Subject: Driverless stacker for reels

Hello,

We build roll-handling lines for paper and film converters. We need a driverless stacker truck that carries reels between the store and the slitters. We would build about 60 a year in our own workshop. Price matters, but it needn't be the cheapest: think of the middle of the market.

The reels lie with their cores level. They weigh up to 1,500 kg, with the centre up to 500 mm from the face that the reel is pushed against. They are 600 to 1,000 mm in diameter and up to 900 mm long, and the core's bore is 300 mm. Each rests on a floor pedestal 350 mm wide, with the core's centre 650 to 1,350 mm above the floor. A reel must not swing, turn or slide on the way. Neither a power cut nor a burst hose may drop it.

With a reel on board, the truck passes doors 1,800 mm wide and 2,250 mm high. It may be 2,700 mm long, and 1,800 kg empty because of our mezzanines. We want 1.5 m/s empty, 1 m/s loaded and 100 mm/s lifting, on level concrete with joints.

It should run six hours on a charge, at 700 W on average. Our charging stations supply 24 V and 100 A, and press two contacts against the truck's right flank, 301 and 385 mm above the floor. One fitter must be able to change the battery without a crane.

It has to find its way without wires or tape in the floor. A driver of up to 150 kg must be able to take over, walking or riding. The halls are dry, with paper dust. We will have the truck assessed to ISO 3691-4.

Regards

---

**Where the reel's weight goes**

The reel decides the layout: 1,500 kg, or 14.7 kN, 500 mm ahead of whatever it is pushed against. I measure x forward from the mast's rear face; the reel's centre then lies at x = 917.

A counterbalanced truck needs no legs. With its front axle under the mast at x = 150 and its own centre 450 mm behind that, it needs 1,500 × 767 / 450 = 2,560 kg just to balance. The limit is 1,800 kg. So two low legs run forward under the reel. The load then sits between the drive wheel at x = -570 and the leg rollers at x = 1,333.

The legs pass either side of the 350 mm pedestal, with 412 mm clear between their pin ends. Their tops are 84 mm high. A 1,000 mm reel on the lowest pedestal hangs 150 mm above the floor, so it clears them.

I estimate 1,800 kg on the rollers, truck included, or 8.8 kN per leg. The leg is a 114.3 × 63.5 tube with a 12.7 wall. At the sill it sees 8.8 kN × 1,104 mm / 63,900 mm³ = 152 MPa, against a yield of 355 for S355; the weld there still needs a fatigue sum. Each leg has two rollers on a rocker, so a floor joint lifts one at a time. Four rollers of 800 kg carry 450 kg each.

**Holding a reel by core and flanks**

Clamping alone would need 14.7 / (2 × 0.4) = 18 kN per pad with no margin, and a leak would drop the reel. A ram in the core holds the weight with no power at all, but a 300 mm core swings and slides on it. I use both: the ram carries, and two padded arms steady.

The ram is a 158.75 mm tube with a 12.7 wall. Its stress is 14.7 kN × 500 mm / 197,000 mm³ = 37 MPa. It has 994 mm of length behind a 20 mm lip at its tip.

Pivoting arms would be simple. But between 1,000 and 600 mm reels each pad moves 200 mm at 500 mm from its root, so it tilts 22 degrees and bears on one end. My arms slide in parallel, and the pads open to 1,197 mm and close to 497.

Each arm has two sliders, 640 mm long, in a frame 1,000 mm wide. If the two arms' sliders stopped at the middle, only 150 mm would stay guided with the clamp open. So each guide has two tracks in which they pass each other, and 445 mm stays in. They run on acetal slides, shimmed to take up what welding leaves.

At 120 bar a 50/28 cylinder pulls 16 kN. With 10 kN at the pad, the slides bear 10 × 571 / 297 = 19 kN at each end. At a friction of 0.15 that costs 5.8 kN, so about 10 kN is what the reel gets. The arm is 25.4 mm plate. Without ribs its root would see 165 MPa. Two ribs move the critical section out to 185 mm, where it is 104 MPa.

**Lifting under a 2,250 mm door**

The ram must enter at 650 mm and lift clear at about 1,470. I give its axis 433 to 1,583 mm. A cylinder that pushes the carriage directly needs the whole 1,150 mm stroke: about 1,500 mm closed and 2,650 extended, so the truck couldn't pass a door with its reel raised. Instead, one 80 mm cylinder of 575 mm stroke raises a crosshead, and two chains over it lift the carriage twice as far. Nothing rises above the 2,024 mm of the navigation laser.

The carriage with clamp and ram weighs about 600 kg, so the lift takes 2,100 × 9.81 = 20.6 kN. The cylinder gives double that, at 41,200 / 5,027 = 82 bar. The relief valve opens at 95. Two 75 kN chains give a factor of 7. The payload puts 14.7 × 702 / 490 / 2 = 10.5 kN on each mast roller, and the clamp's own mass adds about 2; they are rated at 35.

The load stands on a check valve and a shut lowering valve, with a burst valve in the cylinder's port. Each clamp cylinder port has its own pilot check valve, on the clamp's manifold. If a hose joined the two and burst, that arm could let go and leave the reel free to swing on the ram. So steel tubes join them, 10 mm across with a 1.5 mm wall, which sees 15 × 7 / (2 × 1.5) = 35 MPa at 150 bar. The clamp's hoses all lie ahead of the valves, and two pressure transducers watch the closing oil that they trap.

The clamp's hoses and its cable run over pulleys on the crosshead, between clamps on the mast and on the carriage. Their length then stays constant. Energy chains follow the arms.

**The power unit**

One steered drive wheel does the driving, and two sprung castors steady the corners. Rolling at 2% of 3,100 kg takes 610 N, or 70 N m at the wheel; the bought 2.2 kW drive unit gives 170. At 750 degrees a second the 230 mm wheel runs at 1.5 m/s. The spring brake holds 16 × 30 = 480 N m, so 4.2 kN, which stops the loaded truck from 1 m/s in about 0.4 m.

Turning on the spot scrubs the tyre: 0.7 × 13 kN × 75/4 mm = 170 N m, even if the castors carry nothing. The steering gives 200. The wheel itself is rated at 1,200 kg, so the castors' springs must carry the rest, about 300 kg together with a rider on the platform. Their spring force isn't specified yet, and must be fixed before release. The servo turns 40:1 and then 5:1, so it needs 1 N m at 1,500 rpm, or 160 W of its 400. The slewing bearing's seat and the servo's bore are milled in one separate plate in one set-up, which fixes the gears' 198 mm centre distance. The plate stands on three pads, so the welded deck can't twist it.

Lengthwise, the 680 mm battery would make the truck about 2,800 mm long. Across the truck, its bay takes 298 mm. It rolls out through a side door until a lug meets a stop. The fitter removes that stop only when a trolley stands underneath.

For the driver there is a tiller that steers by wire, and a folding platform. With 150 kg on its tip, the platform's two arms see 1,470 N × 369 mm / 4,670 mm³ = 116 MPa.

**Making sixty a year**

Sixty trucks don't pay for casting patterns. Frame, mast and clamp are cut plate and sawn sections, MAG-welded; pivots are reamed after welding, so they line up. Pins are turned and manifolds are milled from aluminium bar. The covers are vacuum-formed ABS with 3 degrees of draft, and both lids come off one tool. Drive unit, cylinders, pump, battery, controllers and sensors are bought.

The chassis is welded and painted with its mast. Wheels and steering follow, then hydraulics and battery, lift, carriage, clamp, control box and covers. For service, four screws release the rear hood, and the top lid draws off rearward past the tiller.

**Against the brief**

Four changes that I call for aren't in the model that follows yet, and hold up its release: safety scanners that look forward, legs further apart, a stronger joint at the lower sliders' ends, and a longer tiller.

- Payload: met for static strength by the sums above. Fatigue of the welds at the sill, at 152 MPa, and at the arms' rib ends, at 104, isn't shown and must be worked out before release. Reels of 600 to 1,000 mm, 900 mm long: met.
- Core heights: met. Pedestals: they fit between the legs, but with only 31 mm to spare on each side, so the truck's aim is to be tested. While the lift's pressure shows a reel on the ram, the controls stop lowering with the ram's axis at 700 mm. A 1,000 mm reel then hangs 700 - 71 - 500 = 129 mm above the floor, clear of the legs; the lowest pedestal takes it earlier, at 721.
- Reel held in transit, and after a power cut or a burst hose: to be tested. A burst hose can't open the clamp, as only steel tubes lie between its check valves and its cylinders.
- Doors: met, 2,024 mm high, and about 1,420 wide with a 1,000 mm reel. Length: met, at 2,355 mm when driverless. With the platform down it is 1,447 + 1,250 = 2,697 as drawn; the 3 mm left are less than the usual welding tolerance, so a tolerance sum must first show whether the noses and the ram's tip, or the tread, have to be shortened. For this the leg noses end level with the ram's tip and the tread is only 320 mm long; 40 mm more on each would make it 2,777. A rider must still try the 320 mm.
- Mass: met as drawn, though my first budget of 1,450 kg isn't. The parts add up to about 1,620 kg, which leaves 180 for the four changes; the sum must be done again with them.
- Speed: the drive has the power for both speeds, so they are met with the ram trailing. No safety scanner looks forward past the clamp, so with the ram leading the driverless truck creeps at 0.3 m/s, empty or loaded: missed in that direction. Safety scanners must be added that look forward over the legs and under the reel; their places and fields have to be worked out.
- Lifting at 100 mm/s: met; 15 l/min and 2.1 kW from a 3 kW motor.
- Six hours: met by calculation. The battery holds 24 V × 250 Ah = 6 kWh; worn to 80%, it still gives 6 × 0.8 / 0.7 = 6.9 h. One of 4.8 kWh would fall short once it had lost an eighth of its capacity. The larger one costs more and weighs about 15 kg more.
- Charging contacts: met, on the right flank at 343 - 42 = 301 and 343 + 42 = 385 mm. Battery change: met; on its rollers, at 5% friction, it takes 125 × 9.81 × 0.05 = 61 N to draw out onto a trolley. A driver walking: not shown. With the tiller at 70 degrees its grips are only 43 mm behind the rear safety edge, so the room for feet must be worked out and the tiller lengthened to suit. A driver riding on the 320 mm tread: to be tested. Guidance by laser, without marks in the floor: to be tested.
- Paper dust on the greased slides: to be tested. ISO 3691-4: to be assessed. Price: not costed.

Of three weak spots, I accept only the last. The legs' centres are only 536 mm apart, so sideways stability with a raised reel needs a tilt test. Before that, the legs must move outward as far as a stability sum for turning and braking asks, which costs a new sill. The welds at the lower sliders' ends bear an estimated 150 MPa at each grip and need a fatigue test. First that joint must be made stronger, to a stress worked out from the grips in a truck's life. The carriage has the 508 mm height of ISO 2328 class 3 but square edges, so other attachments need hooks made for it.

design.py (build123d, millimetres) builds the pieces and their assembly, and ends with product, the parts list, where each made piece names the folder of its shop programs. Its other words: bodies: what moves as one, the first standing still; joins: how the copies of a body hold; joints: a tree, each at 0 in the pose drawn; stops: copies that meet at the end of a range; loops: pins that close a linkage; couples: gears, screws, belts and cables; rolls: how it runs on the floor; cables: drawn only; order: each copy with the way it comes from, and how far; show: about six seconds of the product at work; along: threaded on before the wire is fixed; carries: the load of its use; yearly: how many are made in a year; spec: the ratings, loads, sizes and flows of such a product; drives: what moves each axis; tools: tool points with their payload; unit: two parts of one bought reducer or screw. Part 1 of 7:

FILE: design.py
"""Driverless stacker with a side clamp and a central ram. x runs forward from the back of the mast, y to the left."""

import functools
import math
import re

from build123d import *


X, Y, Z = Vector(1, 0, 0), Vector(0, 1, 0), Vector(0, 0, 1)
CUT = Mode.SUBTRACT
BOTH = (-1, 1)  # right, then left


def polar(radius, degrees, centre=(0, 0)):
    return centre[0] + radius * math.cos(math.radians(degrees)), centre[1] + radius * math.sin(math.radians(degrees))


def ring(diameter, count, first=0, centre=(0, 0)):
    return [polar(diameter / 2, first + 360 * k / count, centre) for k in range(count)]


def grid(us, vs):
    return [(u, v) for u in us for v in vs]


def moved(points, by):
    return [(u + by[0], v + by[1]) for u, v in points]


def about(middle, half):
    return middle - half, middle + half


# Stock plate
T2, T3, T5, T6, T8, T10, T13, T16, T19, T25, T32 = 1.9, 3.04, 4.76, 6.35, 7.94, 9.53, 12.7, 15.88, 19.05, 25.4, 31.75

# Threads: pitch, clearance hole, head of a cap screw, key
PITCH = {3: 0.5, 4: 0.7, 5: 0.8, 6: 1, 8: 1.25, 10: 1.5, 12: 1.75, 16: 2, 20: 2.5}
CLEAR = {3: 3.4, 4: 4.5, 5: 5.5, 6: 6.6, 8: 9, 10: 11, 12: 13.5, 16: 17.5, 20: 22}
CAP_HEAD = {3: 5.5, 4: 7, 5: 8.5, 6: 10, 8: 13, 10: 16, 12: 18}
CAP_KEY = {3: 2.5, 4: 3, 5: 4, 6: 5, 8: 6, 10: 8, 12: 10}
LOW_KEY = {4: 2.5, 5: 3, 6: 4, 8: 5}
BUTTON_HEAD = {4: 7.6, 5: 9.5, 6: 10.5, 8: 14}
NUT = {5: (8, 4.7), 8: (13, 6.8), 16: (24, 14.8), 20: (30, 18)}  # across flats, high
CIRCLIP = {6: (5.7, 0.7), 8: (7.6, 0.8), 12: (11.5, 1), 20: (19, 1.2), 25: (23.9, 1.2), 35: (33, 1.5)}  # DIN 471: groove, thick
CIRCLIP_LUGS = {6: (2.7, 1.3, 1.2, 2.4, 1.5), 8: (3.2, 1.5, 1.2, 2.4, 1.8), 12: (3.3, 1.8, 1.7, 3.4, 3.3), 20: (4, 2.6, 2, 4, 3.6), 25: (4.4, 3, 2, 4, 4.2), 35: (5.6, 3.9, 2.5, 5, 5)}  # lug, back, hole, wide, gap
G14, G38, G_PITCH = 13.157, 16.662, 1.337  # ISO 228 ports G1/4 and G3/8
STUD_L, PORT_DEPTH = 12, 14  # ISO 1179 studs of both sizes, and the full thread of their ports
PIN_PLAY, SMALL_PIN_PLAY, PIN_FLOAT, PIN_END = 0.2, 0.08, 0.7, 4
SMALL_STRUT, LARGE_STRUT = (6, 15, 6, 60, 185), (8, 18, 10, 100, 285)  # gas springs: rod and pin, tube, eye's thickness, stroke, length
PRESS, PIN_PRESS, SMALL_PIN_PRESS, BEARING_PRESS = 0.03, 0.05, 0.04, 0.015  # interference of dowels and axles, of headed pins, and of outer rings in M7 seats

# Legs and load rollers
GROUND_GAP = 20
LEG_W, LEG_H, LEG_WALL, LEG_R = 114.3, 63.5, T13, 3
LEG_Y, LEG_END, CHEEK_END, LEG_TIP = 268, 1205, 1400, 1447  # the noses end level with the ram's tip
LEG_TOP = GROUND_GAP + LEG_H
LEG_IN, LEG_OUT = about(LEG_Y, LEG_W / 2)
NOSE_TAPER, NOSE_W = 30, 60  # the nose is bent with longer ends, then cut back to 17 mm, which is too short for the press
BOGIE_X, ROLLER_OFFSET, ROLLER_D, ROLLER_W = 1333, 52, 80, 70
AXLE_D, ROLLER_BEARING = 20, (20, 47, 14)
CHEEK_SCREW = (-31, 0)  # from the bogie's pin, in the inner cheeks
ROLLER_SPACER, ROCKER_H, BOGIE_RANGE, BOGIE_STOP_L = 2.5, 42, 8, 60
ROCKER_IN = ROLLER_W / 2 + ROLLER_SPACER

# Mast
MAST_H, POST_H = 2000, 1982
POST_D, MAST_W, POST_WALL, POST_R = 101.6, 63.5, T6, 8
CHANNEL_D, UPRIGHT_WALL = 127, T16
MAST_FRONT = POST_D + CHANNEL_D
SILL_OUT = 407.7
MAST_OUT = SILL_OUT - MAST_W
MAST_IN = MAST_OUT - MAST_W
TRACK_X = POST_D + CHANNEL_D / 2
FOOT_FRONT, FOOT_TOP, SIDE_PLATE_TOP = 216, 899, 809
FOOT_X = FOOT_FRONT - CHANNEL_D / 2
FOOT_DISC_Z, FOOT_DISC_D, FOOT_DISC_SCREWS = 856, 66, ring(48, 2)
TIE_D, TIE_H = 50.8, 114.3
ANCHOR_TIE_Z, MID_TIE_Z, TOP_TIE_Z = 632, 867, 1903
BOTTOM_TIE_TOP = 228
STOP_BAR, STOP_LENGTH, STOP_SCREW_Z, LOW_STOP_Y = 38.1, 118.5, 1975, 258
STOP_Y = MAST_OUT - UPRIGHT_WALL - STOP_BAR / 2
DUCT_D, DUCT_W, DUCT_WALL, DUCT_R, DUCT_X, DUCT_Z = 101.6, 38.1, 3, 6, 24, (1550, 1974)
DUCT_SCREWS = grid([40], (1620, 1890))
LIMIT_Y, LIMIT_Z = 258, 1892  # the upper limit switch senses the left runner ahead of the mast stop

# Lift
LIFT_DOWN, LIFT_UP = 1110, 40
LIFT_X, BARREL_D, BORE_D, PLUNGER_D = 150, 95, 80, 63
BARREL_Z, BORE_Z, PISTON_L = (190, 1059), (280, 955), 100
SPIGOT_D, LIFT_PORT_Z = 40, 255
SHELF_W, SHELF_FRONT = 100, 205
STAY_FRONT, STAY_W, STAY_SCREWS = 96, 140, about(0, 58)
HEAD_Z = 1695  # the sheaves' axle
HEAD_D, HEAD_W, HEAD_H, HEAD_BELOW, HEAD_SOCKET = 69.85, 126, 101.6, 65, 35
SHEAVE_AXLE_D, SHEAVE_BEARING = 38.1, (35, 72, 27)
HEAD_BORE, SOCKET_D = 38.18, SPIGOT_D + 0.1
CHAIN_Y, CHAIN_R, CHAIN_DEPTH, CHAIN_W, CHAIN_PITCH = 85, 65, 18, 24, 19.05
SHEAVE_W, SHEAVE_FLANGE, SHEAVE_GROOVE = 40, 10, 30  # ISO 4347 asks 28.8 between the flanges for LH1234
SHEAVE_PRESS, SHEAVE_CLIP = 0.03, (75, 2.65, 2.5)  # a P7 seat for the turning outer ring, which the bearing's C3 play allows for; DIN 472: groove, its width, the ring's thickness
CHAIN_GUARD_Z, CHAIN_GUARD_W, PULLEY_CAP_Z, PULLEY_CAP_W = 78, 40, 72, 32  # over the axles
PULLEY_D, PULLEY_W, PULLEY_BORE, PULLEY_GROOVES, PULLEY_ROOT = 139, 38, 25, about(0, 9), 117
HOSE_PULLEY_Y, TOP_PULLEY_Z = -127, HEAD_Z + 122
ANCHOR_LUG_W, GUSSET_GAP, GUSSET_H = 50, 54, 100
ANCHOR_THREAD, ANCHOR_EYE = (-32, 70), 96  # from the lug: each anchor draws in 30, so a chain has 60 for its 3% of wear
REAR_ANCHOR_Z, FRONT_ANCHOR_Z = ANCHOR_TIE_Z - TIE_H / 2 - T25, 1272  # undersides of the lugs
HOSE_D, TRAIL_D, LINE_CLAMP, LINE_CLAMP_SCREWS = 12, 10, (52, 30, 26), grid(about(0, 21), [0])  # the hoses and the cable over the crosshead, and their clamps
LINE_CLAMP_Z, CABLE_POST_X, CABLE_POST_H = 1322, 95, 84  # on the carriage and on the mast
END_LINKS = 15
ENCODER_X, ENCODER_Y, WIRE_X = 150, -185, 178
ENCODER_SCREWS = grid(about(0, 56), [0])

# Carriage: 508 high as ISO 2328 class 3, with square edges for the hooks
CARRIAGE_X, BAR_T, BAR_H, CARRIAGE_Z, CARRIAGE_H, BAR_HALF = 244, 38.1, 101.6, 1240, 508, 480
CARRIAGE_TOP = CARRIAGE_Z + CARRIAGE_H
RUNNER_IN, RUNNER_REAR, RUNNER_TOP = 252, 120, 1860
MAST_ROLLER_D, MAST_ROLLER_Z, STUB_D, STUB_SCREWS = 94.8, (1300, 1790), 36, ring(66, 2, 90)

# Clamp frame
CLAMP_X = CARRIAGE_X + BAR_T
CLAMP_FACE = CLAMP_X + T25
CLAMP_Z, CLAMP_H, CLAMP_HALF, WAIST_HALF, WAIST_H, WAIST_R = 1487.5, 575, 500, 350, 350, 70
CLAMP_TOP = CLAMP_Z + CLAMP_H / 2
GUIDE_H, GUIDE_D, GUIDE_LIP, GUIDE_WALL, GUIDE_BEVEL = 95, 76.2, 31.75, 12, 5  # the bevel lets the sliders' 6 mm welds pass
GUIDE_SEAM = 10  # the weld bevel on the wall's outer edge: its seam is filled and ground flush, and the track's corner stays clear
BED_W, BED_DEPTH = 62, 0.6  # the clamp plate is milled inside each guide, where the rear slides run
GUIDE_Z = about(CLAMP_Z, (CLAMP_H - GUIDE_H) / 2)
HOOK_D, HOOK_H, HOOK_W, HOOK_LIP, HOOK_Y, HOOK_SCREWS = 50.8, 53.975, 76, 14, 438, about(0, 20)
HOOK_SCREW_DROP, HOOK_PLAY, HOOK_THREAD, HOOK_CORE = 20, 0.6, 17, 20  # the screws' holes end under the slides' bed
HOOK_GAP = 1.5  # between the lower hooks and the carriage bar over them
TOP_HOOK_H, TOP_HOOK_REACH = 66.675, 69.85
CENTRE_PIN_D = 16
ROOT_X = 385
ROOT_FACE = ROOT_X + T32
RAM_Z, RAM_D, RAM_WALL, RAM_TIP = 1543, 158.75, T13, 1430
RAM_CHEEK_Y, RAM_PLATE_HALF, RAM_PLATE_Z = 88, 115, (1330, 1690)
RAM_SLOT, RAM_LUG = 44, (36, 66)
CLAMP_ROD_X, CLAMP_ROD_Z = 346, (1445, 1345)  # right, left
CLAMP_BORE, CLAMP_ROD, CLAMP_TUBE, CLAMP_GLAND_Y, CLAMP_BARREL_L = 50, 28, 60, 325, 470
CLAMP_BASE_Y, GLAND_L, GLAND_PORT, GLAND_BOSS = CLAMP_BARREL_L - CLAMP_GLAND_Y, 55, 16, 33
ROD_FLOAT, ROD_HOLE, ROD_SEAT_H = 1, 25, 12  # each rod end floats in its lug, along and across, and pulls on a spherical washer
BASE_STUD, ROD_STUD, CROSS_PIN, CROSS_PIN_Z = T25 + 32, ROD_FLOAT + T25 + ROD_SEAT_H + 28, (4, 30), 20.5
ARM_CLOSE, ARM_OPEN = 315, 35
VALVE_X, VALVE_SIZE, VALVE_SCREWS = 351, (63.5, 110, 57.15), about(0, 30)
DIVIDER_Z, DIVIDER_WAYS, OPEN_Z = 14.5, (-12.75, 1.25, 14.5), 40  # x of the divider's right outlet, inlet and left outlet; the opening gallery lies over the first, behind the energy chain
VALVE_INLETS, INLET_RISE, INLET_REACH = [(DIVIDER_WAYS[1], -4), (DIVIDER_WAYS[0], 17)], 30, 52  # close, open
VALVE_OUTLETS = [(DIVIDER_WAYS[0], -1, DIVIDER_Z), (DIVIDER_WAYS[2], 1, DIVIDER_Z), *[(DIVIDER_WAYS[0], end, OPEN_Z) for end in BOTH]]  # to the right and the left gland, then to the left and the right cylinder's base
CHECK_L, IN_LINE_L = 40, 45  # of the pilot check valves, and of the valves in the lift manifold's ports
TEE_L, TEE_BRANCH = 36, (22, 0, 10.5)  # the transducers' tees, behind the glands' check valves
CYLINDER_TUBE_D, HOSE_RUN_X, HOSE_DROP_Y, COUPLING_Z, COUPLING_L = 10, 289, (512, 530), 1630, 60  # steel tubes along the top of the frame, and down past its ends
LEAD_HOLE, LEAD_HOLE_Y, HUB_Y, HUB_SCREWS_Y = 25, 222, 305, about(0, 77)
HUB_SOCKETS = grid(about(0, 10), range(-55, 56, 22))

# Arms
ARM_OUT, ARM_TIP, ARM_Z, ARM_H = 600, 1400, 1396, 282
ARM_IN = ARM_OUT - T25
ARM_L = ARM_TIP - ROOT_FACE
ROOT_OUT, HORN_TIP, HORN_H = 680, 360, 45
LUG_IN, LUG_R = ROOT_OUT - ROD_SEAT_H - T25, 31  # the lug stands in from the root plate's edge, and is welded all round
ROD_SHOULDER = CLAMP_BASE_Y + LUG_IN - ROD_FLOAT  # from the cylinder's base
RIB_L, RIB_W, RIB_OFFSET = 185, 72, 116
WINDOW = (440, 201, 53)  # middle from the root, long, high
TEARS, TEAR_OFFSET = ((640, 14), (789, 26)), 59  # the ends of the two tapered windows: from the root, radius
PAD_START = 62
PAD_SCREWS = grid((195, 448, 526, 688, 962), about(0, 100))
READER_WINDOW, READER_X = (876, 966, -35, 35), 912
GUARD_W, GUARD_H, GUARD_FOOT, GUARD_RISE = 72, 238, 30, 48
GUARD_SCREWS, READER_SCREWS = grid([0], about(0, 106)), grid(about(0, 16), (-20, 0, 20))
RANGER_AT, RANGER_SCREWS, RANGER_EYE = (925, 32), grid(about(0, 22), about(0, 18)), 25
# Each guide has two tracks, so that the arms' sliders pass each other: the right arm runs in the outer pair, the left in the inner
SLIDER_IN, SLIDER_L, SLIDER_NECK, NECK_RAMP, HEEL_L = 20, 640, 12.5, 45, 40
FIN_L, FIN_R, FIN_FLAT, FIN_BEVEL = 105, 150, 10, 5  # the lower sliders bear two thirds of the grip: their necks rise in a fin to the front of the horn's tip
SLIDER_GAP, TRACK_GAP = 1.9, 1.5  # from the clamp plate and the lip, and from the guide's middle
SLIDE_L, SLIDE_W, SLIDE_T, SHIM_T = 140, 17, T6, 1.21  # shims are chosen to leave 1.4 of play up and down, and 0.7 fore and aft
SLIDE_AT, WALL_SLIDE_X = (75, 372), 26  # every slide stays inside its guide with the arm fully open, and passes behind the top guide's holes
SLIDE_PROUD, SLIDE_SUNK, SLIDE_SCREWS, POCKET_PLAY, POCKET_R = 1.55, 2, grid(about(0, 30), [0]), 0.2, 8  # the screws' heads lie deeper than a slide can wear
SLIDER_REAR = CLAMP_FACE + SLIDER_GAP
SLIDER_D, SLIDER_HEAD = ROOT_X - SLIDER_REAR, GUIDE_D - GUIDE_WALL - 2 * SLIDER_GAP
NECK_START, FIN_TOP = HORN_TIP - SLIDER_IN, ROOT_FACE - SLIDER_REAR
HORN_Y, HORN_W, HORN_RISE, HORN_REACH, HORN_SCREWS = 630, 48, 90, 64, about(0, 13)
HORN_STUDS, HORN_STUD_RISE = grid(about(-44, 10), [15]), 42  # back from the root plate, and outward
PERCH, PERCH_W, PERCH_X = [(604, 0), (668, 0), (700, 82), (808, 82)], 116, 392  # y and height over the root plate
LIDAR_Y, LIDAR_SCREWS, CAMERA_SCREWS = 756, grid([0], about(0, 33)), grid(about(0, 42), [0])
ARM_CABLE_Z = ARM_Z + 131.5
ARM_TIES, ARM_DROPS = (110, 200, 430, 570), ((612, 25), (850, 40))  # along the upper edge, and where the right and the left cables come down
TRACK_D, TRACK_R, TRACK_LUG, TRACK_EYE = 20, 45, (55, 30), 38.75  # the arms' energy chains and their end lugs
TRACK_LOW, TRACK_BEND, TRACK_FIXED, TRACK_MOVING = [(367, CLAMP_TOP + TRACK_LUG[1] / 2), (CLAMP_FACE + TRACK_EYE, 1572)], (340, 325), (362, 342), 645  # right, left

# Power unit
BODY_HALF, BODY_REAR, BODY_R, BODY_TOP, SKIRT_TOP = 426, -795, 100, 812, 316
BODY_IN = BODY_HALF - T5
RAIL_Z = 40
BODY_BOTTOM = RAIL_Z + T5
SIDE_EDGE = [(-560, SKIRT_TOP, 45), (-540, 640, 500), (-490, BODY_TOP)]
CASTOR_NOTCH = [(-690, BODY_BOTTOM), (-662, 105, 10), (-580, 105, 10), (-552, BODY_BOTTOM)]
BULKHEAD_X, FLOOR_Z, DECK_Z = -308, 82, 297
BAY_FRONT = BULKHEAD_X - T10
DECK_TOP = DECK_Z + T13
HARNESS_Z, PIPE_Y, PIPE_HOLE, DECK_CABLES, DECK_CABLE_HOLE = 750, -235, 50, (-745, 95), 30
WALL_SLOT, BULKHEAD_SLOT, SLOT_R, LINER_T = (-280, 42, *about(HARNESS_Z, 32)), (-387, 232, *about(HARNESS_Z + 2, 36)), 27, 2
RAIL_OUT, RAIL_IN, RAIL_CORNER, RAIL_REAR = 434, 414, (-815, 405), -888
EDGE_H, EDGE_OUT, EDGE_GRIP = 30, 20, 6
DOOR_X, DOOR_Z, DOOR_GAP = (-305, -75), (90, 657), 1.5
HINGE_Z, HINGE_H, HINGE_LEAF, HINGE_T, HINGE_SCREWS = (226, 532), 76, 30, 5, grid([19], about(0, 24))
LATCH_X, LATCH_Z, LATCH_H, LATCH_W = -135, 478, 144, 30
LATCH_T, LATCH_PIVOT, LATCH_SCREWS = 7, 36, grid([0], (-58, 62))
CHARGE_X, CHARGE_Z, CHARGE_SIZE, CHARGE_BEVEL, CHARGE_RIM = -253, 343, (402, 184), (38, 26), 5
STRIP_SIZE, STRIP_OFFSET, STRIP_SUNK, STRIP_SCREWS, CHARGE_SCREWS = (313, 38), 42, 5, (-130, 0, 130), about(0, 120)
CHARGE_GROOVE, STRIP_R, STRIP_PLAY = (30, 5), 5, 0.3
TERMINAL_D, TERMINAL_BORE, TERMINAL_L, TERMINAL_HOLE, LUG_T, SPRING_WASHER = 15.5, 16, 26, 32, 2.5, (8.4, 18, 2)
BEACON_X, BEACON_Z, BEACON_SCREWS = -178, 796, about(0, 28)

# Covers
COVER_WALL, COVER_TRIM, HOOD_LEAN, HOOD_FRONT, HOOD_DRAFT = 4, 0.15, 22, -470, 3
COVER_WASHER = (6.4, 18, 1.6)  # ISO 7093
HOOD_REAR = BODY_REAR + T5 + 0.24
HOOD_SLOPE = math.atan2(HOOD_LEAN, BODY_TOP - DECK_TOP)
HOOD_POST_Y, HOOD_POST_W, HOOD_SCREW_Y, HOOD_SCREW_Z, HOOD_GAP = 180, 104, 145, (400, 660), 1
LID_REAR, LID_SEAM, LID_GAP, LID_R, LID_DRAFT, LID_BLEND = -772, -287, 4, 40, 3, 6
CROWN = [(60, 760), (60, 846), (-300, 898, 2200), (-900, 858), (-900, 760)]
HUMP = [(-16, 800), (-16, 850), (-190, 912, 400), (-660, 912, 150), (-752, 846), (-752, 800)]
HUMP_HALF, HUMP_R, LID_TOP = 165, 28, HUMP[2][1]
PODS = [(-475, -275, 150, 90, 904), (-205, 60, 130, 170, 926)]  # x, y, long, wide, top
SCOOP_X, SCOOP_Y, SCOOP_D, SCOOP_Z, SCOOP_DRAFT = -728, 215, 76, 834, 20
LID_SCREWS, LID_SCREW_Z = (-125, -75), 819
LID_HOLE, LID_SLOT_X, LID_SLOT_W, LID_SLOT_R = 48, -562, 52, 5  # the top lid draws off rearward, past the tiller's shaft
INSERT_W, INSERT_GROOVE, INSERT_PLAY = 64, 4.4, 0.3  # the strip that closes its slot

# Drive and steering
DRIVE_X, WHEEL_D, WHEEL_W, HUB_SCREWS = -570, 230, 75, ring(80, 5, 90)
SEAT_D, SEAT_DEPTH, DECK_OPENING, DECK_SHAFT_HOLE = 331, 1, 336, 34
DRIVE_PLATE_Z = DECK_TOP + T3  # it stands on three pads, so that the welded deck can't twist it
SEAT_Z, DRIVE_PLATE_TOP = DRIVE_PLATE_Z + SEAT_DEPTH, DRIVE_PLATE_Z + T19
DRIVE_PLATE = [(168, -195, 80), (168, 195, 80), (-80, 195, 60), (-172, 45, 20), (-210, 45, 12), (-210, -45, 12), (-174, -45, 10), (-174, -195, 12)]
DRIVE_PAD, DRIVE_PAD_R, DRIVE_PAD_ANGLES, DRIVE_PAD_SCREWS = (34, 68), 192, (60, 180, 300), grid([0], about(0, 17))
DRIVE_PLATE_SCREWS = [polar(v, angle + 90, polar(DRIVE_PAD_R, angle)) for angle in DRIVE_PAD_ANGLES for _, v in DRIVE_PAD_SCREWS]
FLANGE_D, FLANGE_T, NECK_D, MOTOR_Z, MOTOR_D = 270, 12, 208, (325, 560), 160
LAY_Y, SPUR_RATIO, DRIVE_RATIO = 54, 3.5, 30
MODULE, RING_TEETH, PINION_TEETH, RING_W, PINION_W, BACKLASH = 3, 110, 22, 20, 22, 0.4
SLEW_H, SLEW_BORE, SLEW_RACE, SLEW_D = 30, NECK_D + 0.05, 266, 330
SLEW_Z = SEAT_Z - SLEW_H
FLANGE_Z = SLEW_Z - RING_W - FLANGE_T, SLEW_Z - RING_W
RING_SCREWS, SLEW_SCREWS, SLEW_SPIGOT, PILOT_PLAY = ring(236, 8, 22.5), ring(302, 8, 22.5), (272, 4), 0.05
PINION_ANGLE = 70 * 360 / RING_TEETH
PINION_AT = polar(MODULE * (RING_TEETH + PINION_TEETH) / 2, PINION_ANGLE, (DRIVE_X, 0))
PINION_Z, SERVO_SHAFT, SERVO_PILOT, SERVO_SCREWS, KEY = FLANGE_Z[1] - 1, 20, 60, ring(96, 4, 45), (6, 6, 18)
SERVO_ROTOR, SERVO_SPINDLE, SERVO_RATIO = 32, 12, 40
KEYWAY_TOP = SERVO_SHAFT / 2 + 2.8  # DIN 6885
STEER_RANGE, STEER_STOP, STOP_RADIUS, STOP_PIN_D, LUG_W = 90, 95, 188, 25.4, 30
STOP_ANGLE = STEER_STOP + math.degrees(math.asin((LUG_W + STOP_PIN_D) / 2 / STOP_RADIUS))
STOP_PINS = [polar(STOP_RADIUS, s * STOP_ANGLE, (DRIVE_X, 0)) for s in BOTH]
CASTOR_X, CASTOR_Y, CASTOR_H, CASTOR_D, CASTOR_W, CASTOR_TRAIL = -590, 312, 180, 125, 50, 36
CASTOR_SCREWS, CASTOR_SHELF_IN = grid(about(0, 52.5), about(0, 44)), 235

# Under the hood
PORTAL_W, PORTAL_HALF, PORTAL_FOOT, PORTAL_TOP = 120, 205, 258, 790
PORTAL_SCREWS = grid(about(0, 38), about(0, 240))
PACK_X, PACK_Y, PACK_Z, PACK_FACE, PACK_SCREWS = -420, 314, 535, -507, about(0, 41)
TIE_SCREWS = grid(about(0, 42), about(0, 62))
TANK_X, TANK_HALF, TANK_FLOOR, TANK_WALL = (-85, 95), 91, -219, 3  # 5 l for the cylinders' 3.3 l
GALLERY_D = 6  # oil ways to the clamp
CARTRIDGE_D, CARTRIDGE_STUD, CAVITY_THREAD, CAVITY_MOUTH, CAVITY_CORE = 20, 11, 13.5, (21.8, 2.4, 15), (18.5, 23)  # M20 x 1.5, with the O-ring's mouth of ISO 6149-1: across, deep, degrees
TWO_PORT, THREE_PORT, NOSE_HOLE = [(17, 33)], [(17, 37.5), (15, 50)], (12, 50)  # the reamed lands of the two cavities and their depths; the first has a drilled nose
MANIFOLD_SIZE, MANIFOLD_SCREWS, OIL_WAY, PLUG_D = (160, 101.6, 63.5), grid(about(0, 32), [0]), 8.5, 10
SIDE_LEVEL, WORK_LEVEL, NOSE_LEVEL = 45, 30.5, 16.5  # the cavities' ports, from the pump
LOW_ROW, TOP_ROW = about(0, 20)
PUMP_U, CLOSE_U, TANK_U, LOAD_U = -50, -14, 16, 50
LIFT_VALVES = [(PUMP_U, LOW_ROW), (TANK_U, LOW_ROW), (LOAD_U, LOW_ROW), (LOAD_U, TOP_ROW)]  # raise, relief, check, lowering
CLAMP_VALVES = [(CLOSE_U, TOP_ROW), (PUMP_U, TOP_ROW)]  # close, open
FEEDS = [(PUMP_U, 0), (TANK_U, TOP_ROW)]  # from the pump, and back to the tank
WORK_PORTS = [(LOAD_U, SIDE_LEVEL, G38), *[(u, WORK_LEVEL, G14) for u, _ in CLAMP_VALVES]]
PORT_SEAL, PORT_SEAL_SEAT = (10, 2), (14.4, 1.5)
PANEL_Y, PANEL_Z = (-395, 150), (380, 705)
PANEL_FACE = BAY_FRONT - T10
PANEL_SCREWS = grid((-380, 135), (395, 690))
FOOT_T = 4
CONTROLLER, SERVO_DRIVE, CONTACTOR, FUSE, CONVERTER, ISOLATOR = (120, 165), (110, 80), (56, 90), (110, 36), (120, 80), (64, 80)  # wide, high
CONTROLLER_AT, SERVO_DRIVE_AT, CONTACTOR_AT = [(-305, 595), (60, 595)], (-305, 440), [(-195 + 70 * k, 625) for k in range(3)]
FUSE_AT, CONVERTER_AT = [(-160, 520 - 38 * k) for k in range(4)], (50, 440)
JUNCTION_BOX, JUNCTION_AT, JUNCTION_H, JUNCTION_SOCKETS = (90, 180), (-57, 478), 48, grid((-26, 0, 26), range(63, -64, -18))
ISOLATOR_AT = (372, 600)  # on the front wall, just inside the door
BATTERY_X, BATTERY_SIZE, BATTERY_FOOT = -190, (210, 680, 500), 34
BATTERY_SOCKETS, BATTERY_SOLE, BATTERY_PULL, BATTERY_LUG = (245, 305), 6, 300, (-80, 24, 22)  # the lug on its top that meets the stop: x, wide, high
BED_ROLLER, BED_Y, BED_PROUD, BEARER_H = (50, 120, 12), range(-300, 346, 215), 6, 24  # diameter, length, axle
BATTERY_END, BATTERY_Z = BATTERY_SIZE[1] / 2 + BATTERY_FOOT, FLOOR_Z + T10 + BED_PROUD
BED_Z = BATTERY_Z - BED_ROLLER[0] / 2
KEEPER_X, KEEPER_LAP, KEEPER_GAP, BATTERY_BAR = about(0, 70), 10, 0.5, (160, 38.1, 25.4)  # two keepers at the far end, a bar at the door
BATTERY_SCREWS = grid(about(0, 55), [BATTERY_END + 14])
BATTERY_STOP_Y, BATTERY_STOP_Z, BATTERY_STOP_W, BATTERY_STOP_DROP = 395, 641, 56, 38  # over the battery, just inside the door: its screws stay in reach with the battery drawn out
BATTERY_STOP_SCREWS = grid((19, 41), [0])  # from the bulkhead

# Tiller
YAW_BEARING, YAW_SHAFT_D, YAW_BORE, YAW_TOP = (25, 52, 15), 44, 12, 922
HOUSING_H, HOUSING_D, HOUSING_FLANGE, HOUSING_FOOT, HOUSING_SCREWS = 66, 82, 116, 10, ring(99, 4, 45)
YAW_RANGE, YAW_STOP_H, YAW_PEG, YAW_PEG_Z, YAW_PEG_SUNK = 90, 24, (16, 32), HOUSING_H + 14, 14
BASE_SCREWS, YAW_SENSOR_SCREWS = ring(30, 4, 45), ring(64, 2)
PIVOT_X, PIVOT_Z, PITCH_RANGE, STOP_ARM, STOP_SLOT, TILLER_PIN = -580, 1040, 80, 42, 13, 12
CHEEK_IN = 19
STEM_IN = CHEEK_IN + T6 + 0.5
STEM_OUT = STEM_IN + T5
STEM_X, STEM_TOP, STEM_WEB_Z, STEM_BACK_Z, HEAD_X = (-12, 54), 205, 60, 125, 24  # from the pivot
STEM_SCREWS = grid([16], (165, 190))
TILLER_SPRING_PIN, TILLER_SPRING = SMALL_STRUT[0], ((-22, -40), (22, 136))  # its two eyes, from the pivot
GRIP_HALF, GRIP_D, HEAD_TOP = 178, 30, 270
BRAKE_SWITCHES = [polar(50, -18), polar(57, 62)]  # the stem covers the first within 10 degrees of upright, and leaves the second past 70

# Platform
HINGE_X, HINGE_HEIGHT, PLATFORM_PIN = -835, 250, 20
BRACKET_HALF, BRACKET_Z, BRACKET_REAR = 155, (168, 300), -48
BRACKET_SCREWS = grid(about(0, 105), (190, 280))
BRACKET_FACE = BODY_REAR - T10 - HINGE_X
TREAD_X, TREAD_HALF, TREAD_Z, NECK_Z = 10, 210, (95, 415), 55  # from the hinge, folded
PLATFORM_ARM_R, PLATFORM_ARM_OUT = 28, BRACKET_HALF - T13 - 1
PLATFORM_GRIP = BRACKET_HALF - PLATFORM_ARM_OUT + T13
BELLY = [(-44, TREAD_Z[0]), (-44, 255), (-14, TREAD_Z[1])]
MAT_HOLES = [36 * k for k in range(-5, 6)], [TREAD_Z[0] + 27 + 34 * k for k in range(9)]
SPRING_PIN, PLATFORM_SPRING, LUG_FOOT_SCREWS = LARGE_STRUT[0], ((-26, -34), (-14, MAT_HOLES[1][3])), grid(MAT_HOLES[0][4:7:2], [0])
PLATFORM_STOP_X, PLATFORM_STOP_Z, PLATFORM_STOP_SEAT = -42, (-66, -50), 30  # from the hinge
PRESENCE_T, FOLD_SWITCH_Y, FOLD_SWITCH_Z = 3, 45, 20
SCANNER_X, SCANNER_Z, SCANNER_HALF, SCANNER_SCREWS = -836, 96, 38, grid(about(0, 31), [0])
GROMMET_D, BEACON_LEAD, REAR_LEADS = 14, (BEACON_X, BEACON_Z - 39), [(0, SCANNER_Z + 22), (70, BODY_BOTTOM + 16), (70, 140)]

# Control box
BOX_FRONT, BOX_SEAM, BOX_REAR, BOX_HALF, BOX_Z, BOX_H, BOX_R = -50.8, -261, -356, 385, 1720, 338, 55
BOX_SCREWS = grid(about(0, 300), about(0, 125))
BOX_LIP_SCREWS, BOX_LIP = about(0, 250), (560, 40)
BROW = [(-BOX_HALF - 5, 38), (-280, 38, 60), (-190, 108, 80), (190, 108, 80), (280, 38, 60), (BOX_HALF + 5, 38)]
SCREEN_SIZE, SCREEN_Z, SCREEN_SCREWS = (196, 160), 4, grid(about(0, 91), about(0, 73))
BUTTON_Y, BUTTON_Z, BUTTON_HOLE = (106, 53, 0, -53, -106), -118, 22.3
REAR_ANTENNAS, SIDE_ANTENNA, WHIP_AT = grid(about(0, 235), [143]), (-195, 126), (-155, 120)
SPEAKER_AT, SPEAKER_SIZE, SPEAKER_SCREWS = (-215, -92), 77, ring(56, 2)
VENTS = grid([-125], [-140 + 9 * k for k in range(6)])
GLANDS = grid((-110, -160), (-262, -215))
CHASSIS_PLATE_X = BOX_FRONT - T2 - 12
CHASSIS_FACE = CHASSIS_PLATE_X - T5
COMPUTER, COMPUTER_AT = (200, 150), (-215, 10)
SAFETY_UNIT, SAFETY_AT, NETWORK_UNIT, NETWORK_AT = (110, 110), (-40, 30), (90, 80), [(85, -40), (85, 70)]
BOX_STRIP, BOX_STRIP_AT, BOX_STRIP_H, BOX_STRIP_SOCKETS = (130, 64), (-35, -95), 36, grid(range(-36, 37, 24), about(0, 14))
BOARD_SIZE, BOARD_T, BOARD_HOLE, BOARD_AT, BOARD_SCREWS, STANDOFF = (120, 80), 1.6, 3.2, (220, 10), grid(about(0, 55), about(0, 35)), 10
BOARD_INLET, BOARD_LOOP, BOARD_CONTROL, TERMINAL_ROW = -42, 0, 8, 33
BOARD_OUTLETS = {"BEACON": -28, "SPEAKER": -14, "RAISE": 14, "CLOSE": 28, "OPEN": 42}
MOUNT_Z, MOUNT_REAR, MOUNT_HALF, MOUNT_GUSSET_Y, LASER_X = 1968, -230, 100, 62, -125
LASER_RISE = 14  # its spacers lift its window over the uprights
MOUNT_SCREWS, LASER_SCREWS = grid(about(0, 76), (1918, 1944)), ring(110, 4, 45)


# ---------------------------------------------------------------- features


def rect(u0, u1, v0, v1, r=0, mode=Mode.ADD):
    with Locations(((u0 + u1) / 2, (v0 + v1) / 2)):
        if r:
            RectangleRounded(abs(u1 - u0), abs(v1 - v0), r, mode=mode)
        else:
            Rectangle(abs(u1 - u0), abs(v1 - v0), mode=mode)


def holes(d, points, centre=(0, 0)):
    with Locations(*[(centre[0] + u, centre[1] + v) for u, v in points]):
        Circle(d / 2, mode=CUT)


def slot(centre, length, width, angle=0):
    with Locations(centre):
        SlotOverall(length, width, rotation=angle, mode=CUT)


def outline(corners, mode=Mode.ADD):
    """A closed outline through corners (u, v) or (u, v, radius)."""
    points, turns = [Vector(c[0], c[1]) for c in corners], []
    for k, corner in enumerate(corners):
        here, r = points[k], corner[2] if len(corner) > 2 else 0
        back, on = (points[k - 1] - here).normalized(), (points[(k + 1) % len(points)] - here).normalized()
        half = math.radians(back.get_angle(on)) / 2
        reach = r / math.tan(half)
        turns.append([here + back * reach, here + (back + on).normalized() * (r / math.sin(half) - r), here + on * reach] if r else [here])
    edges = []
    for turn, following in zip(turns, turns[1:] + turns[:1]):
        if len(turn) > 1:
            edges.append(Edge.make_three_point_arc(*turn))
        if (following[0] - turn[-1]).length > 1e-6:
            edges.append(Edge.make_line(turn[-1], following[0]))
    add(Face(Wire(edges)), mode=mode)


def shifted(corners, by, closed=True):
    """The same corners, moved to the left of their run."""
    points, out = [Vector(c[0], c[1]) for c in corners], []
    for k, corner in enumerate(corners):
        before, after = points[k] - points[k - 1], points[(k + 1) % len(points)] - points[k]
        if not closed:
            before, after = before if k else after, after if k < len(points) - 1 else before
        a, b = Z.cross(before.normalized()), Z.cross(after.normalized())
        moved = points[k] + (a + b) * (by / (1 + a.dot(b)))
        out.append((moved.X, moved.Y, *[r - math.copysign(1, a.cross(b).Z) * by for r in corner[2:]]))
    return out


def folded(path, t, r):
    """The section of a bent sheet: one face follows path, the metal lies to its left, r is the inside radius."""
    points = [Vector(*p) for p in path]
    bends = [(b.X, b.Y, r + t * ((b - a).cross(c - b).Z > 0)) for a, b, c in zip(points, points[1:], points[2:])]
    face = [path[0], *bends, path[-1]]
    outline(face + shifted(face, t, closed=False)[::-1])


def block(x0, x1, y0, y1, z0, z1, r=0, mode=Mode.ADD):
    solid = Solid.make_box(abs(x1 - x0), abs(y1 - y0), abs(z1 - z0), Plane((min(x0, x1), min(y0, y1), min(z0, z1))))
    add(solid.fillet(r, solid.edges().filter_by(Axis.Z)) if r else solid, mode=mode)


def rod(d, start, way, length, mode=Mode.ADD):
    add(Solid.make_cylinder(d / 2, length, Plane(start, z_dir=way)), mode=mode)


def drum(d, z0, z1, at=(0, 0), mode=Mode.ADD):
    rod(d, (*at, z0), Z, z1 - z0, mode)


def hexagon(flats, z0, z1, mode=Mode.ADD):
    add(Solid.extrude(Face(Wire.make_polygon([(*p, z0) for p in ring(flats / math.cos(math.pi / 6), 6)])), Z * (z1 - z0)), mode=mode)


def drilled(d, start, way, depth):
    """A blind hole that ends in the drill's point."""
    rod(d, start, way, depth, CUT)
    add(Solid.make_cone(d / 2, 0, 0.3 * d, Plane(Vector(start) + way * depth, z_dir=way)), mode=CUT)


def core_drill(d, pitch):
    return round(d - pitch, 1) if d - pitch < 13 else round(2 * (d - pitch) + 0.2) / 2


def tapped(d, start, way, depth, pitch=None):
    """A blind thread over its core hole."""
    pitch = pitch or PITCH[d]
    rod(d, start, way, depth, CUT)
    drilled(core_drill(d, pitch), start, way, depth + 3 * pitch)


def countersunk(d, start, way, depth, sunk=0):
    """The hole for an ISO 10642 screw, whose head lies sunk below the face."""
    rod(CLEAR[d], start, way, depth, CUT)
    add(Solid.make_cone(1.12 * d + sunk, 0, 1.12 * d + sunk, Plane(start, z_dir=way)), mode=CUT)


def mouth_corners(play=0):
    """The seat of a cartridge's O-ring, as corners (diameter, z) under the face."""
    wide, deep, angle = CAVITY_MOUTH
    foot = wide - 2 * deep * math.tan(math.radians(angle))
    return [(wide - play, 0), (foot - play, -deep), (CARTRIDGE_D - play, -deep - (foot - CARTRIDGE_D) / 2)]


def cavity(start, way, lands):
    """For a cartridge valve: mouth, thread, and a reamed bore for each of its seals."""
    corners = mouth_corners()
    add(Plane(start, z_dir=-way).location * turned([(0, 0), *corners, (0, corners[-1][1])]), mode=CUT)
    rod(CARTRIDGE_D, start, way, CAVITY_THREAD, CUT)
    drilled(CAVITY_CORE[0], start, way, CAVITY_CORE[1])
    for d, depth in lands:
        drilled(d - 0.5, start, way, depth)
        rod(d, start, way, depth - 0.5, CUT)
    if lands == TWO_PORT:
        drilled(NOSE_HOLE[0], start, way, NOSE_HOLE[1])


def plate(u0, u1, v0, v1, t, *drillings, r=0):
    """A rectangular plate; each drilling is a diameter and its points."""
    with BuildPart() as piece:
        with BuildSketch():
            rect(u0, u1, v0, v1, r)
            for d, points in drillings:
                holes(d, points)
        extrude(amount=t)
    return piece.part


def shaped(corners, t, *drillings):
    """A plate of any outline."""
    with BuildPart() as piece:
        with BuildSketch():
            outline(corners)
            for d, points in drillings:
                holes(d, points)
        extrude(amount=t)
    return piece.part


def turned(profile):
    """A round piece about z, from corners (diameter, z)."""
    with BuildPart() as piece:
        with BuildSketch(Plane.XZ):
            outline([(d / 2, *rest) for d, *rest in profile])
        revolve(axis=Axis.Z)
    return piece.part


def sleeve(bore, outside, length):
    return turned([(bore, 0), (outside, 0), (outside, length), (bore, length)])


def box_section(w, h, wall, r):
    RectangleRounded(w, h, r)
    rect(-w / 2 + wall, w / 2 - wall, -h / 2 + wall, h / 2 - wall, max(r - wall, 0), CUT)


def channel_section(w, h, wall):
    """Its back lies on the u axis, its flanges point to +v."""
    rect(-w / 2, w / 2, 0, h)
    rect(-w / 2 + wall, w / 2 - wall, wall, h, mode=CUT)


def gear_section(teeth):
    """Involute teeth of 20 degrees, the first on the u axis."""
    pitch = MODULE * teeth / 2
    base, root, tip = pitch * math.cos(math.radians(20)), pitch - 1.25 * MODULE, pitch + MODULE
    involute = lambda r: math.degrees(math.sqrt((r / base) ** 2 - 1) - math.acos(base / r))
    half = lambda r: math.degrees((math.pi * MODULE - BACKLASH) / 4 / pitch) + involute(pitch) - involute(max(r, base))
    start, edges = max(root, base), []
    for k in range(teeth):
        spot = lambda r, s, step=0: Vector(*polar(r, 360 * (k + step) / teeth + s * half(r)))
        for s in BOTH:
            edges.append(Edge.make_three_point_arc(spot(start, s), spot((start + tip) / 2, s), spot(tip, s)))
            if root < start:
                edges.append(Edge.make_line(spot(root, s), spot(start, s)))
        edges += [Edge.make_line(spot(tip, -1), spot(tip, 1)), Edge.make_line(spot(root, 1), spot(root, -1, 1))]
    add(Face(Wire(edges)))


# ---------------------------------------------------------------- standard parts


@functools.cache
def make_cap_screw(d, length):
    with BuildPart() as screw:
        add(turned([(0, -length), (d - 1.2 * PITCH[d], -length), (d, 0.6 * PITCH[d] - length), (d, 0), (CAP_HEAD[d], 0), (CAP_HEAD[d], 0.9 * d), (CAP_HEAD[d] - 0.2 * d, d), (0, d)]))
        hexagon(CAP_KEY[d], 0.45 * d, d, CUT)
    return screw.part


@functools.cache
def make_button_screw(d, length):
    head, high = BUTTON_HEAD[d], 0.55 * d
    with BuildPart() as screw:
        add(turned([(0, -length), (d - 1.2 * PITCH[d], -length), (d, 0.6 * PITCH[d] - length), (d, 0), (head, 0), (head, 0.15 * high), (0.78 * head, 0.7 * high), (0.5 * head, high), (0, high)]))
        hexagon(LOW_KEY[d], 0.35 * high, high, CUT)
    return screw.part


@functools.cache
def make_sunk_screw(d, length):
    with BuildPart() as screw:
        add(turned([(0, -length), (d - 1.2 * PITCH[d], -length), (d, 0.6 * PITCH[d] - length), (d, -0.62 * d), (2.24 * d, 0), (0, 0)]))
        hexagon(LOW_KEY[d], -0.44 * d, 0, CUT)
    return screw.part


@functools.cache
def make_set_screw(d, length):
    with BuildPart() as screw:
        add(turned([(0, -length), (0.7 * d, -length), (d, 0.15 * d - length), (d, 0), (0, 0)]))
        hexagon(d / 2, -d / 2, 0, CUT)
    return screw.part


@functools.cache
def make_nut(d):
    flats, high = NUT[d]
    with BuildPart() as nut:
        hexagon(flats, 0, high)
        add(turned([(d, 0), (flats, 0), (1.16 * flats, 0.1 * high), (1.16 * flats, 0.9 * high), (flats, high), (d, high)]), mode=Mode.INTERSECT)
    return nut.part


def make_threaded_rod(d, length):
    with BuildPart() as threaded:
        add(turned([(0, 0), (d, 0), (d, 0.12 * d - length), (0.76 * d, -length), (0, -length)]))
    return threaded.part


def make_cover_washer():
    return sleeve(*COVER_WASHER)


@functools.cache
def make_circlip(d):
    (groove, thick), (lug, back, hole, wide, gap) = CIRCLIP[d], CIRCLIP_LUGS[d]
    inner, apart = groove / 2, gap / 2 + wide / 2
    with BuildPart() as clip:
        with BuildSketch() as blank:
            with Locations((0, 0.2 * back)):
                Circle(inner + 0.8 * back)
            with Locations(*grid(about(0, apart), [-0.6 * inner])):
                Rectangle(wide, inner + lug, align=(Align.CENTER, Align.MAX))
            Circle(inner + lug, mode=Mode.INTERSECT)
            Circle(inner, mode=CUT)
            Rectangle(gap, inner + 2 * lug, align=(Align.CENTER, Align.MAX), mode=CUT)
            fillet(blank.vertices(), 0.15 * back)
            holes(hole, grid(about(0, apart), [-math.sqrt((inner + lug - hole) ** 2 - apart**2)]))
        extrude(amount=thick)
    return clip.part


@functools.cache
def make_inner_ring(bore, outside, width):
    return sleeve(bore, bore + 0.32 * (outside - bore), width)


@functools.cache
def make_outer_ring(bore, outside, width):
    """With its balls and seals."""
    race, seal = bore + 0.32 * (outside - bore) + 0.1, bore + 0.72 * (outside - bore)
    return turned([(race, 0.3), (seal, 0.3), (seal, 0), (outside, 0), (outside, width), (seal, width), (seal, width - 0.3), (race, width - 0.3)])


def clip_groove(d, z, way=1, shaft=None):
    """Corners of a DIN 471 groove that starts at z."""
    groove, thick = CIRCLIP[d]
    far = z + way * (thick + 0.1)
    return [(shaft or d, z), (groove, z), (groove, far), (shaft or d, far)][::way]


@functools.cache
def headed_pin(d, grip, seat):
    """The head bears on z = 0, the circlip stands past the grip. The seat under the head is pressed in, so that the pin doesn't turn."""
    head, end = d + 5, grip + PIN_FLOAT + PIN_END
    tight, shank = (d + PIN_PRESS, d - PIN_PLAY) if d > 12 else (d + SMALL_PIN_PRESS, d - SMALL_PIN_PLAY)
    neck, bevel = [(tight, 0), (tight, seat - 1), (shank, seat - 0.4)], 0.6 if d > 6 else 0.3
    return turned([(0, -3), (head - 1, -3), (head, -2.5), (head, 0), *neck, *clip_groove(d, grip + PIN_FLOAT, shaft=shank), (shank, end - bevel), (shank - 2 * bevel, end), (0, end)])

@functools.cache
def make_dowel(d, length):
    return turned([(0, 0), (d - 1, 0), (d, 1), (d, length - 1), (d - 1, length), (0, length)])


@functools.cache
def make_hose_fitting(thread):
    with BuildPart() as fitting:
        drum(thread, -STUD_L, 0)
        hexagon(round(thread + 5.5), 0, 8)
        drum(thread + 2, 8, 30)
        drum(6, -STUD_L, 30, mode=CUT)
    return fitting.part


@functools.cache
def make_in_line_valve(thread, flats, length):
    """A stud below, and a port of the same thread above."""
    with BuildPart() as valve:
        drum(thread, -STUD_L, 0)
        hexagon(flats, 0, length)
        drum(thread, length - PORT_DEPTH, length, mode=CUT)
        drum(6, -STUD_L, length, mode=CUT)
    return valve.part


@functools.cache
def make_barrel_switch(d, flats, reach, tail):
    """Its lock nut bears on z = 0, and it senses at the end of its reach."""
    with BuildPart() as switch:
        drum(d, -reach, 0)
        hexagon(flats, 0, d / 3)
        drum(d - 1, d / 3, tail)
    return switch.part


def strut_eye(size, z, way):
    pin, _, thick, _, _ = size
    rod(2 * pin, (0, -thick / 2, z), Y, thick)
    block(-0.8 * pin, 0.8 * pin, -thick / 2, thick / 2, z, z + way * (2 * pin + 1))
    drum(1.8 * pin, *sorted(z + way * (2 * pin + u) for u in (1, 4)))
    rod(pin + 0.1, (0, -thick / 2, z), Y, thick, CUT)


def gas_spring_barrel(size):
    """Along z from its eye, whose pin lies along y."""
    pin, tube, _, stroke, _ = size
    shoulder, end = 2 * pin + 4, 8 * pin + stroke - 2
    with BuildPart() as barrel:
        add(turned([(0, shoulder), (tube, shoulder, 2), (tube, end, 1.5), (pin + 0.1, end), (pin + 0.1, shoulder + 6), (0, shoulder + 6)]))
        strut_eye(size, 0, 1)
    return barrel.part


def gas_spring_rod(size, fitted):
    pin, _, _, stroke, length = size
    shoulder = 2 * pin + 4
    with BuildPart() as piston:
        drum(pin, fitted - length + stroke + shoulder + 6, fitted - shoulder)
        strut_eye(size, fitted, -1)
    return piston.part


def foot_holes(size):
    return grid(about(0, size[0] / 2 - 7), about(0, size[1] / 2 - 7))


def ear_holes(size):
    return [(s * (size[0] / 2 - 7), s * (size[1] / 2 - 7)) for s in BOTH]


def device_foot(size, points):
    """The mounting plate of a bought device, for M5 screws."""
    add(plate(*about(0, size[0] / 2), *about(0, size[1] / 2), FOOT_T, (CLEAR[5], points), r=4))


# ---------------------------------------------------------------- legs and mast


def make_leg():
    with BuildPart() as leg:
        with BuildSketch():
            box_section(LEG_W, LEG_H, LEG_WALL, LEG_R)
        extrude(amount=LEG_END)
    return leg.part


def leg_cheek(*drillings):
    rear, front, top, low = LEG_END - BOGIE_X, CHEEK_END - BOGIE_X, LEG_TOP - ROLLER_D / 2, GROUND_GAP - ROLLER_D / 2
    return shaped([(rear, low), (-95, low, 40), (-50, -28, 40), (40, -28, 40), (front, low), (front, top), (rear, top)], T13, (AXLE_D, [(0, 0)]), *drillings)


def make_leg_cheek():
    return leg_cheek()


def make_inner_leg_cheek():
    return leg_cheek((6, [CHEEK_SCREW]))


def make_leg_nose():
    tip = LEG_TIP - CHEEK_END
    with BuildPart() as nose:
        with BuildSketch():
            folded([(0, -LEG_W / 2), (tip - NOSE_TAPER, -LEG_W / 2), (tip, -NOSE_W / 2), (tip, NOSE_W / 2), (tip - NOSE_TAPER, LEG_W / 2), (0, LEG_W / 2)], T6, 8)
        extrude(amount=LEG_H)
    return nose.part


def make_rocker():
    with BuildPart() as rocker:
        with BuildSketch():
            SlotCenterToCenter(2 * ROLLER_OFFSET, ROCKER_H)
            holes(AXLE_D - PRESS, grid(about(0, ROLLER_OFFSET), [0]))  # reamed: the axles are pressed in
            holes(AXLE_D, [(0, 0)])
        extrude(amount=T6)
    return rocker.part


def make_bogie_stop():
    """About the bogie's pin: the rocker's upper edge meets one of its lower corners"""
    tilt = math.radians(BOGIE_RANGE)
    return plate(*about(0, BOGIE_STOP_L / 2), (ROCKER_H + BOGIE_STOP_L * math.sin(tilt)) / 2 / math.cos(tilt), LEG_TOP - ROLLER_D / 2 - 4, T6)


def make_roller_axle():
    return make_dowel(AXLE_D, 2 * (ROCKER_IN + T6))


def make_roller_spacer():
    return sleeve(AXLE_D + 0.2, 27, ROLLER_SPACER)


def make_roller_tube():
    """Between the inner rings: the rockers' press goes through it, not through the balls"""
    return sleeve(AXLE_D + 0.2, 27, ROLLER_W - 2 * ROLLER_BEARING[2])


def make_load_roller():
    seat, deep = ROLLER_BEARING[1] - BEARING_PRESS, ROLLER_BEARING[2]
    return turned([(seat, 0), (ROLLER_D, 0, 4), (ROLLER_D, ROLLER_W, 4), (seat, ROLLER_W), (seat, ROLLER_W - deep), (41, ROLLER_W - deep), (41, deep), (seat, deep)])


def make_bogie_pin():
    return headed_pin(AXLE_D, LEG_W, T13)


def make_sill():
    return plate(0, MAST_FRONT, -LEG_IN, LEG_IN, T19, (6, [(ENCODER_X + u, ENCODER_Y + v) for u, v in ENCODER_SCREWS]))


def make_sill_web():
    return plate(-LEG_IN, LEG_IN, 0, LEG_H - T19, T13)


def make_outer_sill():
    return plate(0, FOOT_FRONT, 0, SILL_OUT - LEG_OUT, T19)


def make_outer_web():
    return plate(0, SILL_OUT - LEG_OUT, 0, LEG_H - T19, T13)


def make_side_plate():
    return plate(0, FOOT_FRONT, 0, SIDE_PLATE_TOP - GROUND_GAP, T16)


def make_foot_channel():
    with BuildPart() as channel:
        with BuildSketch():
            channel_section(CHANNEL_D, MAST_W, T13)
        extrude(amount=FOOT_TOP - LEG_TOP)
        for u, v in FOOT_DISC_SCREWS:
            rod(6, (u, 0, FOOT_DISC_Z - LEG_TOP + v), Y, T13, CUT)
    return channel.part


def make_foot_cap():
    return plate(*about(0, CHANNEL_D / 2), *about(0, MAST_W / 2), T6)


def make_foot_disc():
    with BuildPart() as disc:
        with BuildSketch():
            Circle(FOOT_DISC_D / 2)
            holes(CLEAR[6], FOOT_DISC_SCREWS)
        extrude(amount=T3)
    return disc.part


def upright(hand):
    with BuildPart() as channel:
        with BuildSketch():
            channel_section(CHANNEL_D, MAST_W, UPRIGHT_WALL)
        extrude(amount=MAST_H - LEG_TOP)
        rod(CLEAR[12], (hand * CHANNEL_D / 2, MAST_OUT - STOP_Y, STOP_SCREW_Z - LEG_TOP), X * -hand, UPRIGHT_WALL, CUT)
    return channel.part


def make_right_upright():
    return upright(1)


def make_left_upright():
    return upright(-1)


def post(screws):
    with BuildPart() as tube:
        with BuildSketch():
            box_section(POST_D, MAST_W, POST_WALL, POST_R)
        extrude(amount=POST_H - LEG_TOP)
        for x, z in screws:
            rod(6, (x - POST_D / 2, -MAST_W / 2, z - LEG_TOP), Y, POST_WALL, CUT)
    return tube.part


def make_right_post():
    return post(DUCT_SCREWS)


def make_left_post():
    return post([])


def make_post_cap():
    return plate(*about(0, POST_D / 2 - 2), *about(0, MAST_W / 2 - 2), T6, (8, [(0, 0)]), r=POST_R - 2)


def tie(*drillings):
    """Along z from its middle; the drillings (diameter, [(y, height)]) go through its front wall."""
    with BuildPart() as tube:
        with BuildSketch():
            box_section(TIE_H, TIE_D, T6, POST_R)
        extrude(amount=MAST_IN, both=True)
        for d, points in drillings:
            for y, height in points:
                rod(d, (height, TIE_D / 2, y), -Y, T6, CUT)
    return tube.part


def make_mast_tie():
    return tie()


def make_top_tie():
    return tie((6, [(y, z - TOP_TIE_Z) for y, z in MOUNT_SCREWS]), (5, [(LIMIT_Y, LIMIT_Z - TOP_TIE_Z + v) for v in about(0, 30)]))


def make_bottom_tie():
    return plate(-MAST_IN, MAST_IN, 0, BOTTOM_TIE_TOP - LEG_TOP, T16)


def make_cylinder_shelf():
    return plate(T16 - LIFT_X, SHELF_FRONT - LIFT_X, *about(0, SHELF_W / 2), T19, (SPIGOT_D + 0.4, [(0, 0)]))


def make_shelf_gusset():
    high = BARREL_Z[0] - T19 - LEG_TOP
    return shaped([(T16, 0), (SHELF_FRONT - 25, 0), (SHELF_FRONT - 8, high), (T16, high)], T13)


def make_cylinder_stay():
    with BuildPart() as stay:
        with BuildSketch():
            rect(0, STAY_FRONT - TIE_D, *about(0, STAY_W / 2))
        extrude(amount=T19)
        for y in STAY_SCREWS:
            tapped(8, (STAY_FRONT - TIE_D, y, T19 / 2), -X, 18)
    return stay.part


def make_rear_anchor_lug():
    """The chain pulls it up against the underside of the tie."""
    rear, half = POST_R - LIFT_X + CHAIN_R, GUSSET_GAP / 2 + T13 + 6
    return shaped([(rear, -half), (26, -half, 8), (26, half, 8), (rear, half)], T25, (CLEAR[16], [(0, 0)]))


def make_anchor_gusset():
    """From the lug up the front of the tie, one on each side of the anchor"""
    return shaped([(0, 0), (52, 0), (52, 12), (10, GUSSET_H), (0, GUSSET_H)], T13)


def make_line_clamp_pad():
    return plate(*about(0, LINE_CLAMP[0] / 2), *about(0, LINE_CLAMP[1] / 2), T16, (5, LINE_CLAMP_SCREWS))


def make_cable_post():
    return plate(*about(0, LINE_CLAMP[0] / 2), -CABLE_POST_H, LINE_CLAMP[1] / 2, T10, (5, LINE_CLAMP_SCREWS))


@functools.cache
def make_line_clamp(d):
    """Both halves of a twin clamp; the lines run along y."""
    wide, long, high = LINE_CLAMP
    with BuildPart() as clamp:
        add(plate(*about(0, wide / 2), *about(0, long / 2), high, (CLEAR[5], LINE_CLAMP_SCREWS), r=4))
        for u in PULLEY_GROOVES:
            rod(d, (u, -long / 2, high / 2), Y, long, CUT)
    return clamp.part


def make_mast_stop():
    with BuildPart() as stop:
        with BuildSketch():
            Rectangle(STOP_BAR, STOP_BAR)
        extrude(amount=STOP_LENGTH)
        rod(12, (STOP_BAR / 2, 0, STOP_LENGTH - 20), -X, STOP_BAR, CUT)
    return stop.part


def make_carriage_stop():
    """The runner comes down on it"""
    return plate(*about(0, STOP_BAR / 2), *about(0, STOP_BAR / 2), CARRIAGE_Z - LIFT_DOWN - LEG_TOP)


def make_mast_duct():
    with BuildPart() as duct:
        with BuildSketch():
            box_section(DUCT_D, DUCT_W, DUCT_WALL, DUCT_R)
        extrude(amount=DUCT_Z[1] - DUCT_Z[0])
        for x, z in DUCT_SCREWS:
            rod(CLEAR[6], (x - DUCT_X, DUCT_W / 2, z - DUCT_Z[0]), -Y, DUCT_WALL, CUT)
            rod(CAP_HEAD[6] + 2, (x - DUCT_X, -DUCT_W / 2, z - DUCT_Z[0]), Y, DUCT_WALL, CUT)
    return duct.part


def make_box_rail():
    with BuildPart() as rail:
        with BuildSketch():
            box_section(-BOX_FRONT, -BOX_FRONT, T6, POST_R)
        extrude(amount=MAST_OUT - 4, both=True)
        for y in {y for y, _ in BOX_SCREWS}:
            rod(6, (0, BOX_FRONT / 2, y), Y, T6, CUT)
    return rail.part


def make_laser_mount():
    """Its section lies in x and height; z runs across the truck."""
    with BuildPart() as mount:
        with BuildSketch():
            folded([(MOUNT_REAR, 0), (TIE_D, 0), (TIE_D, -68)], T6, 8)
        extrude(amount=MOUNT_HALF, both=True)
        with BuildSketch(Plane.XZ):
            rect(MOUNT_REAR, TIE_D + 60, -MOUNT_HALF, MOUNT_HALF, 40)
        extrude(amount=80, both=True, mode=Mode.INTERSECT)
        for y, z in MOUNT_SCREWS:
            rod(CLEAR[6], (TIE_D, z - MOUNT_Z, y), X, T6, CUT)
        for u, v in LASER_SCREWS:
            rod(CLEAR[5], (LASER_X + u, 0, v), Y, T6, CUT)
    return mount.part


def make_mount_gusset():
    return shaped([(-2, 0), (-195, 0), (-195, -12), (-60, -62), (-2, -62)], T6)


def make_laser_spacer():
    return sleeve(CLEAR[5], 12, LASER_RISE)
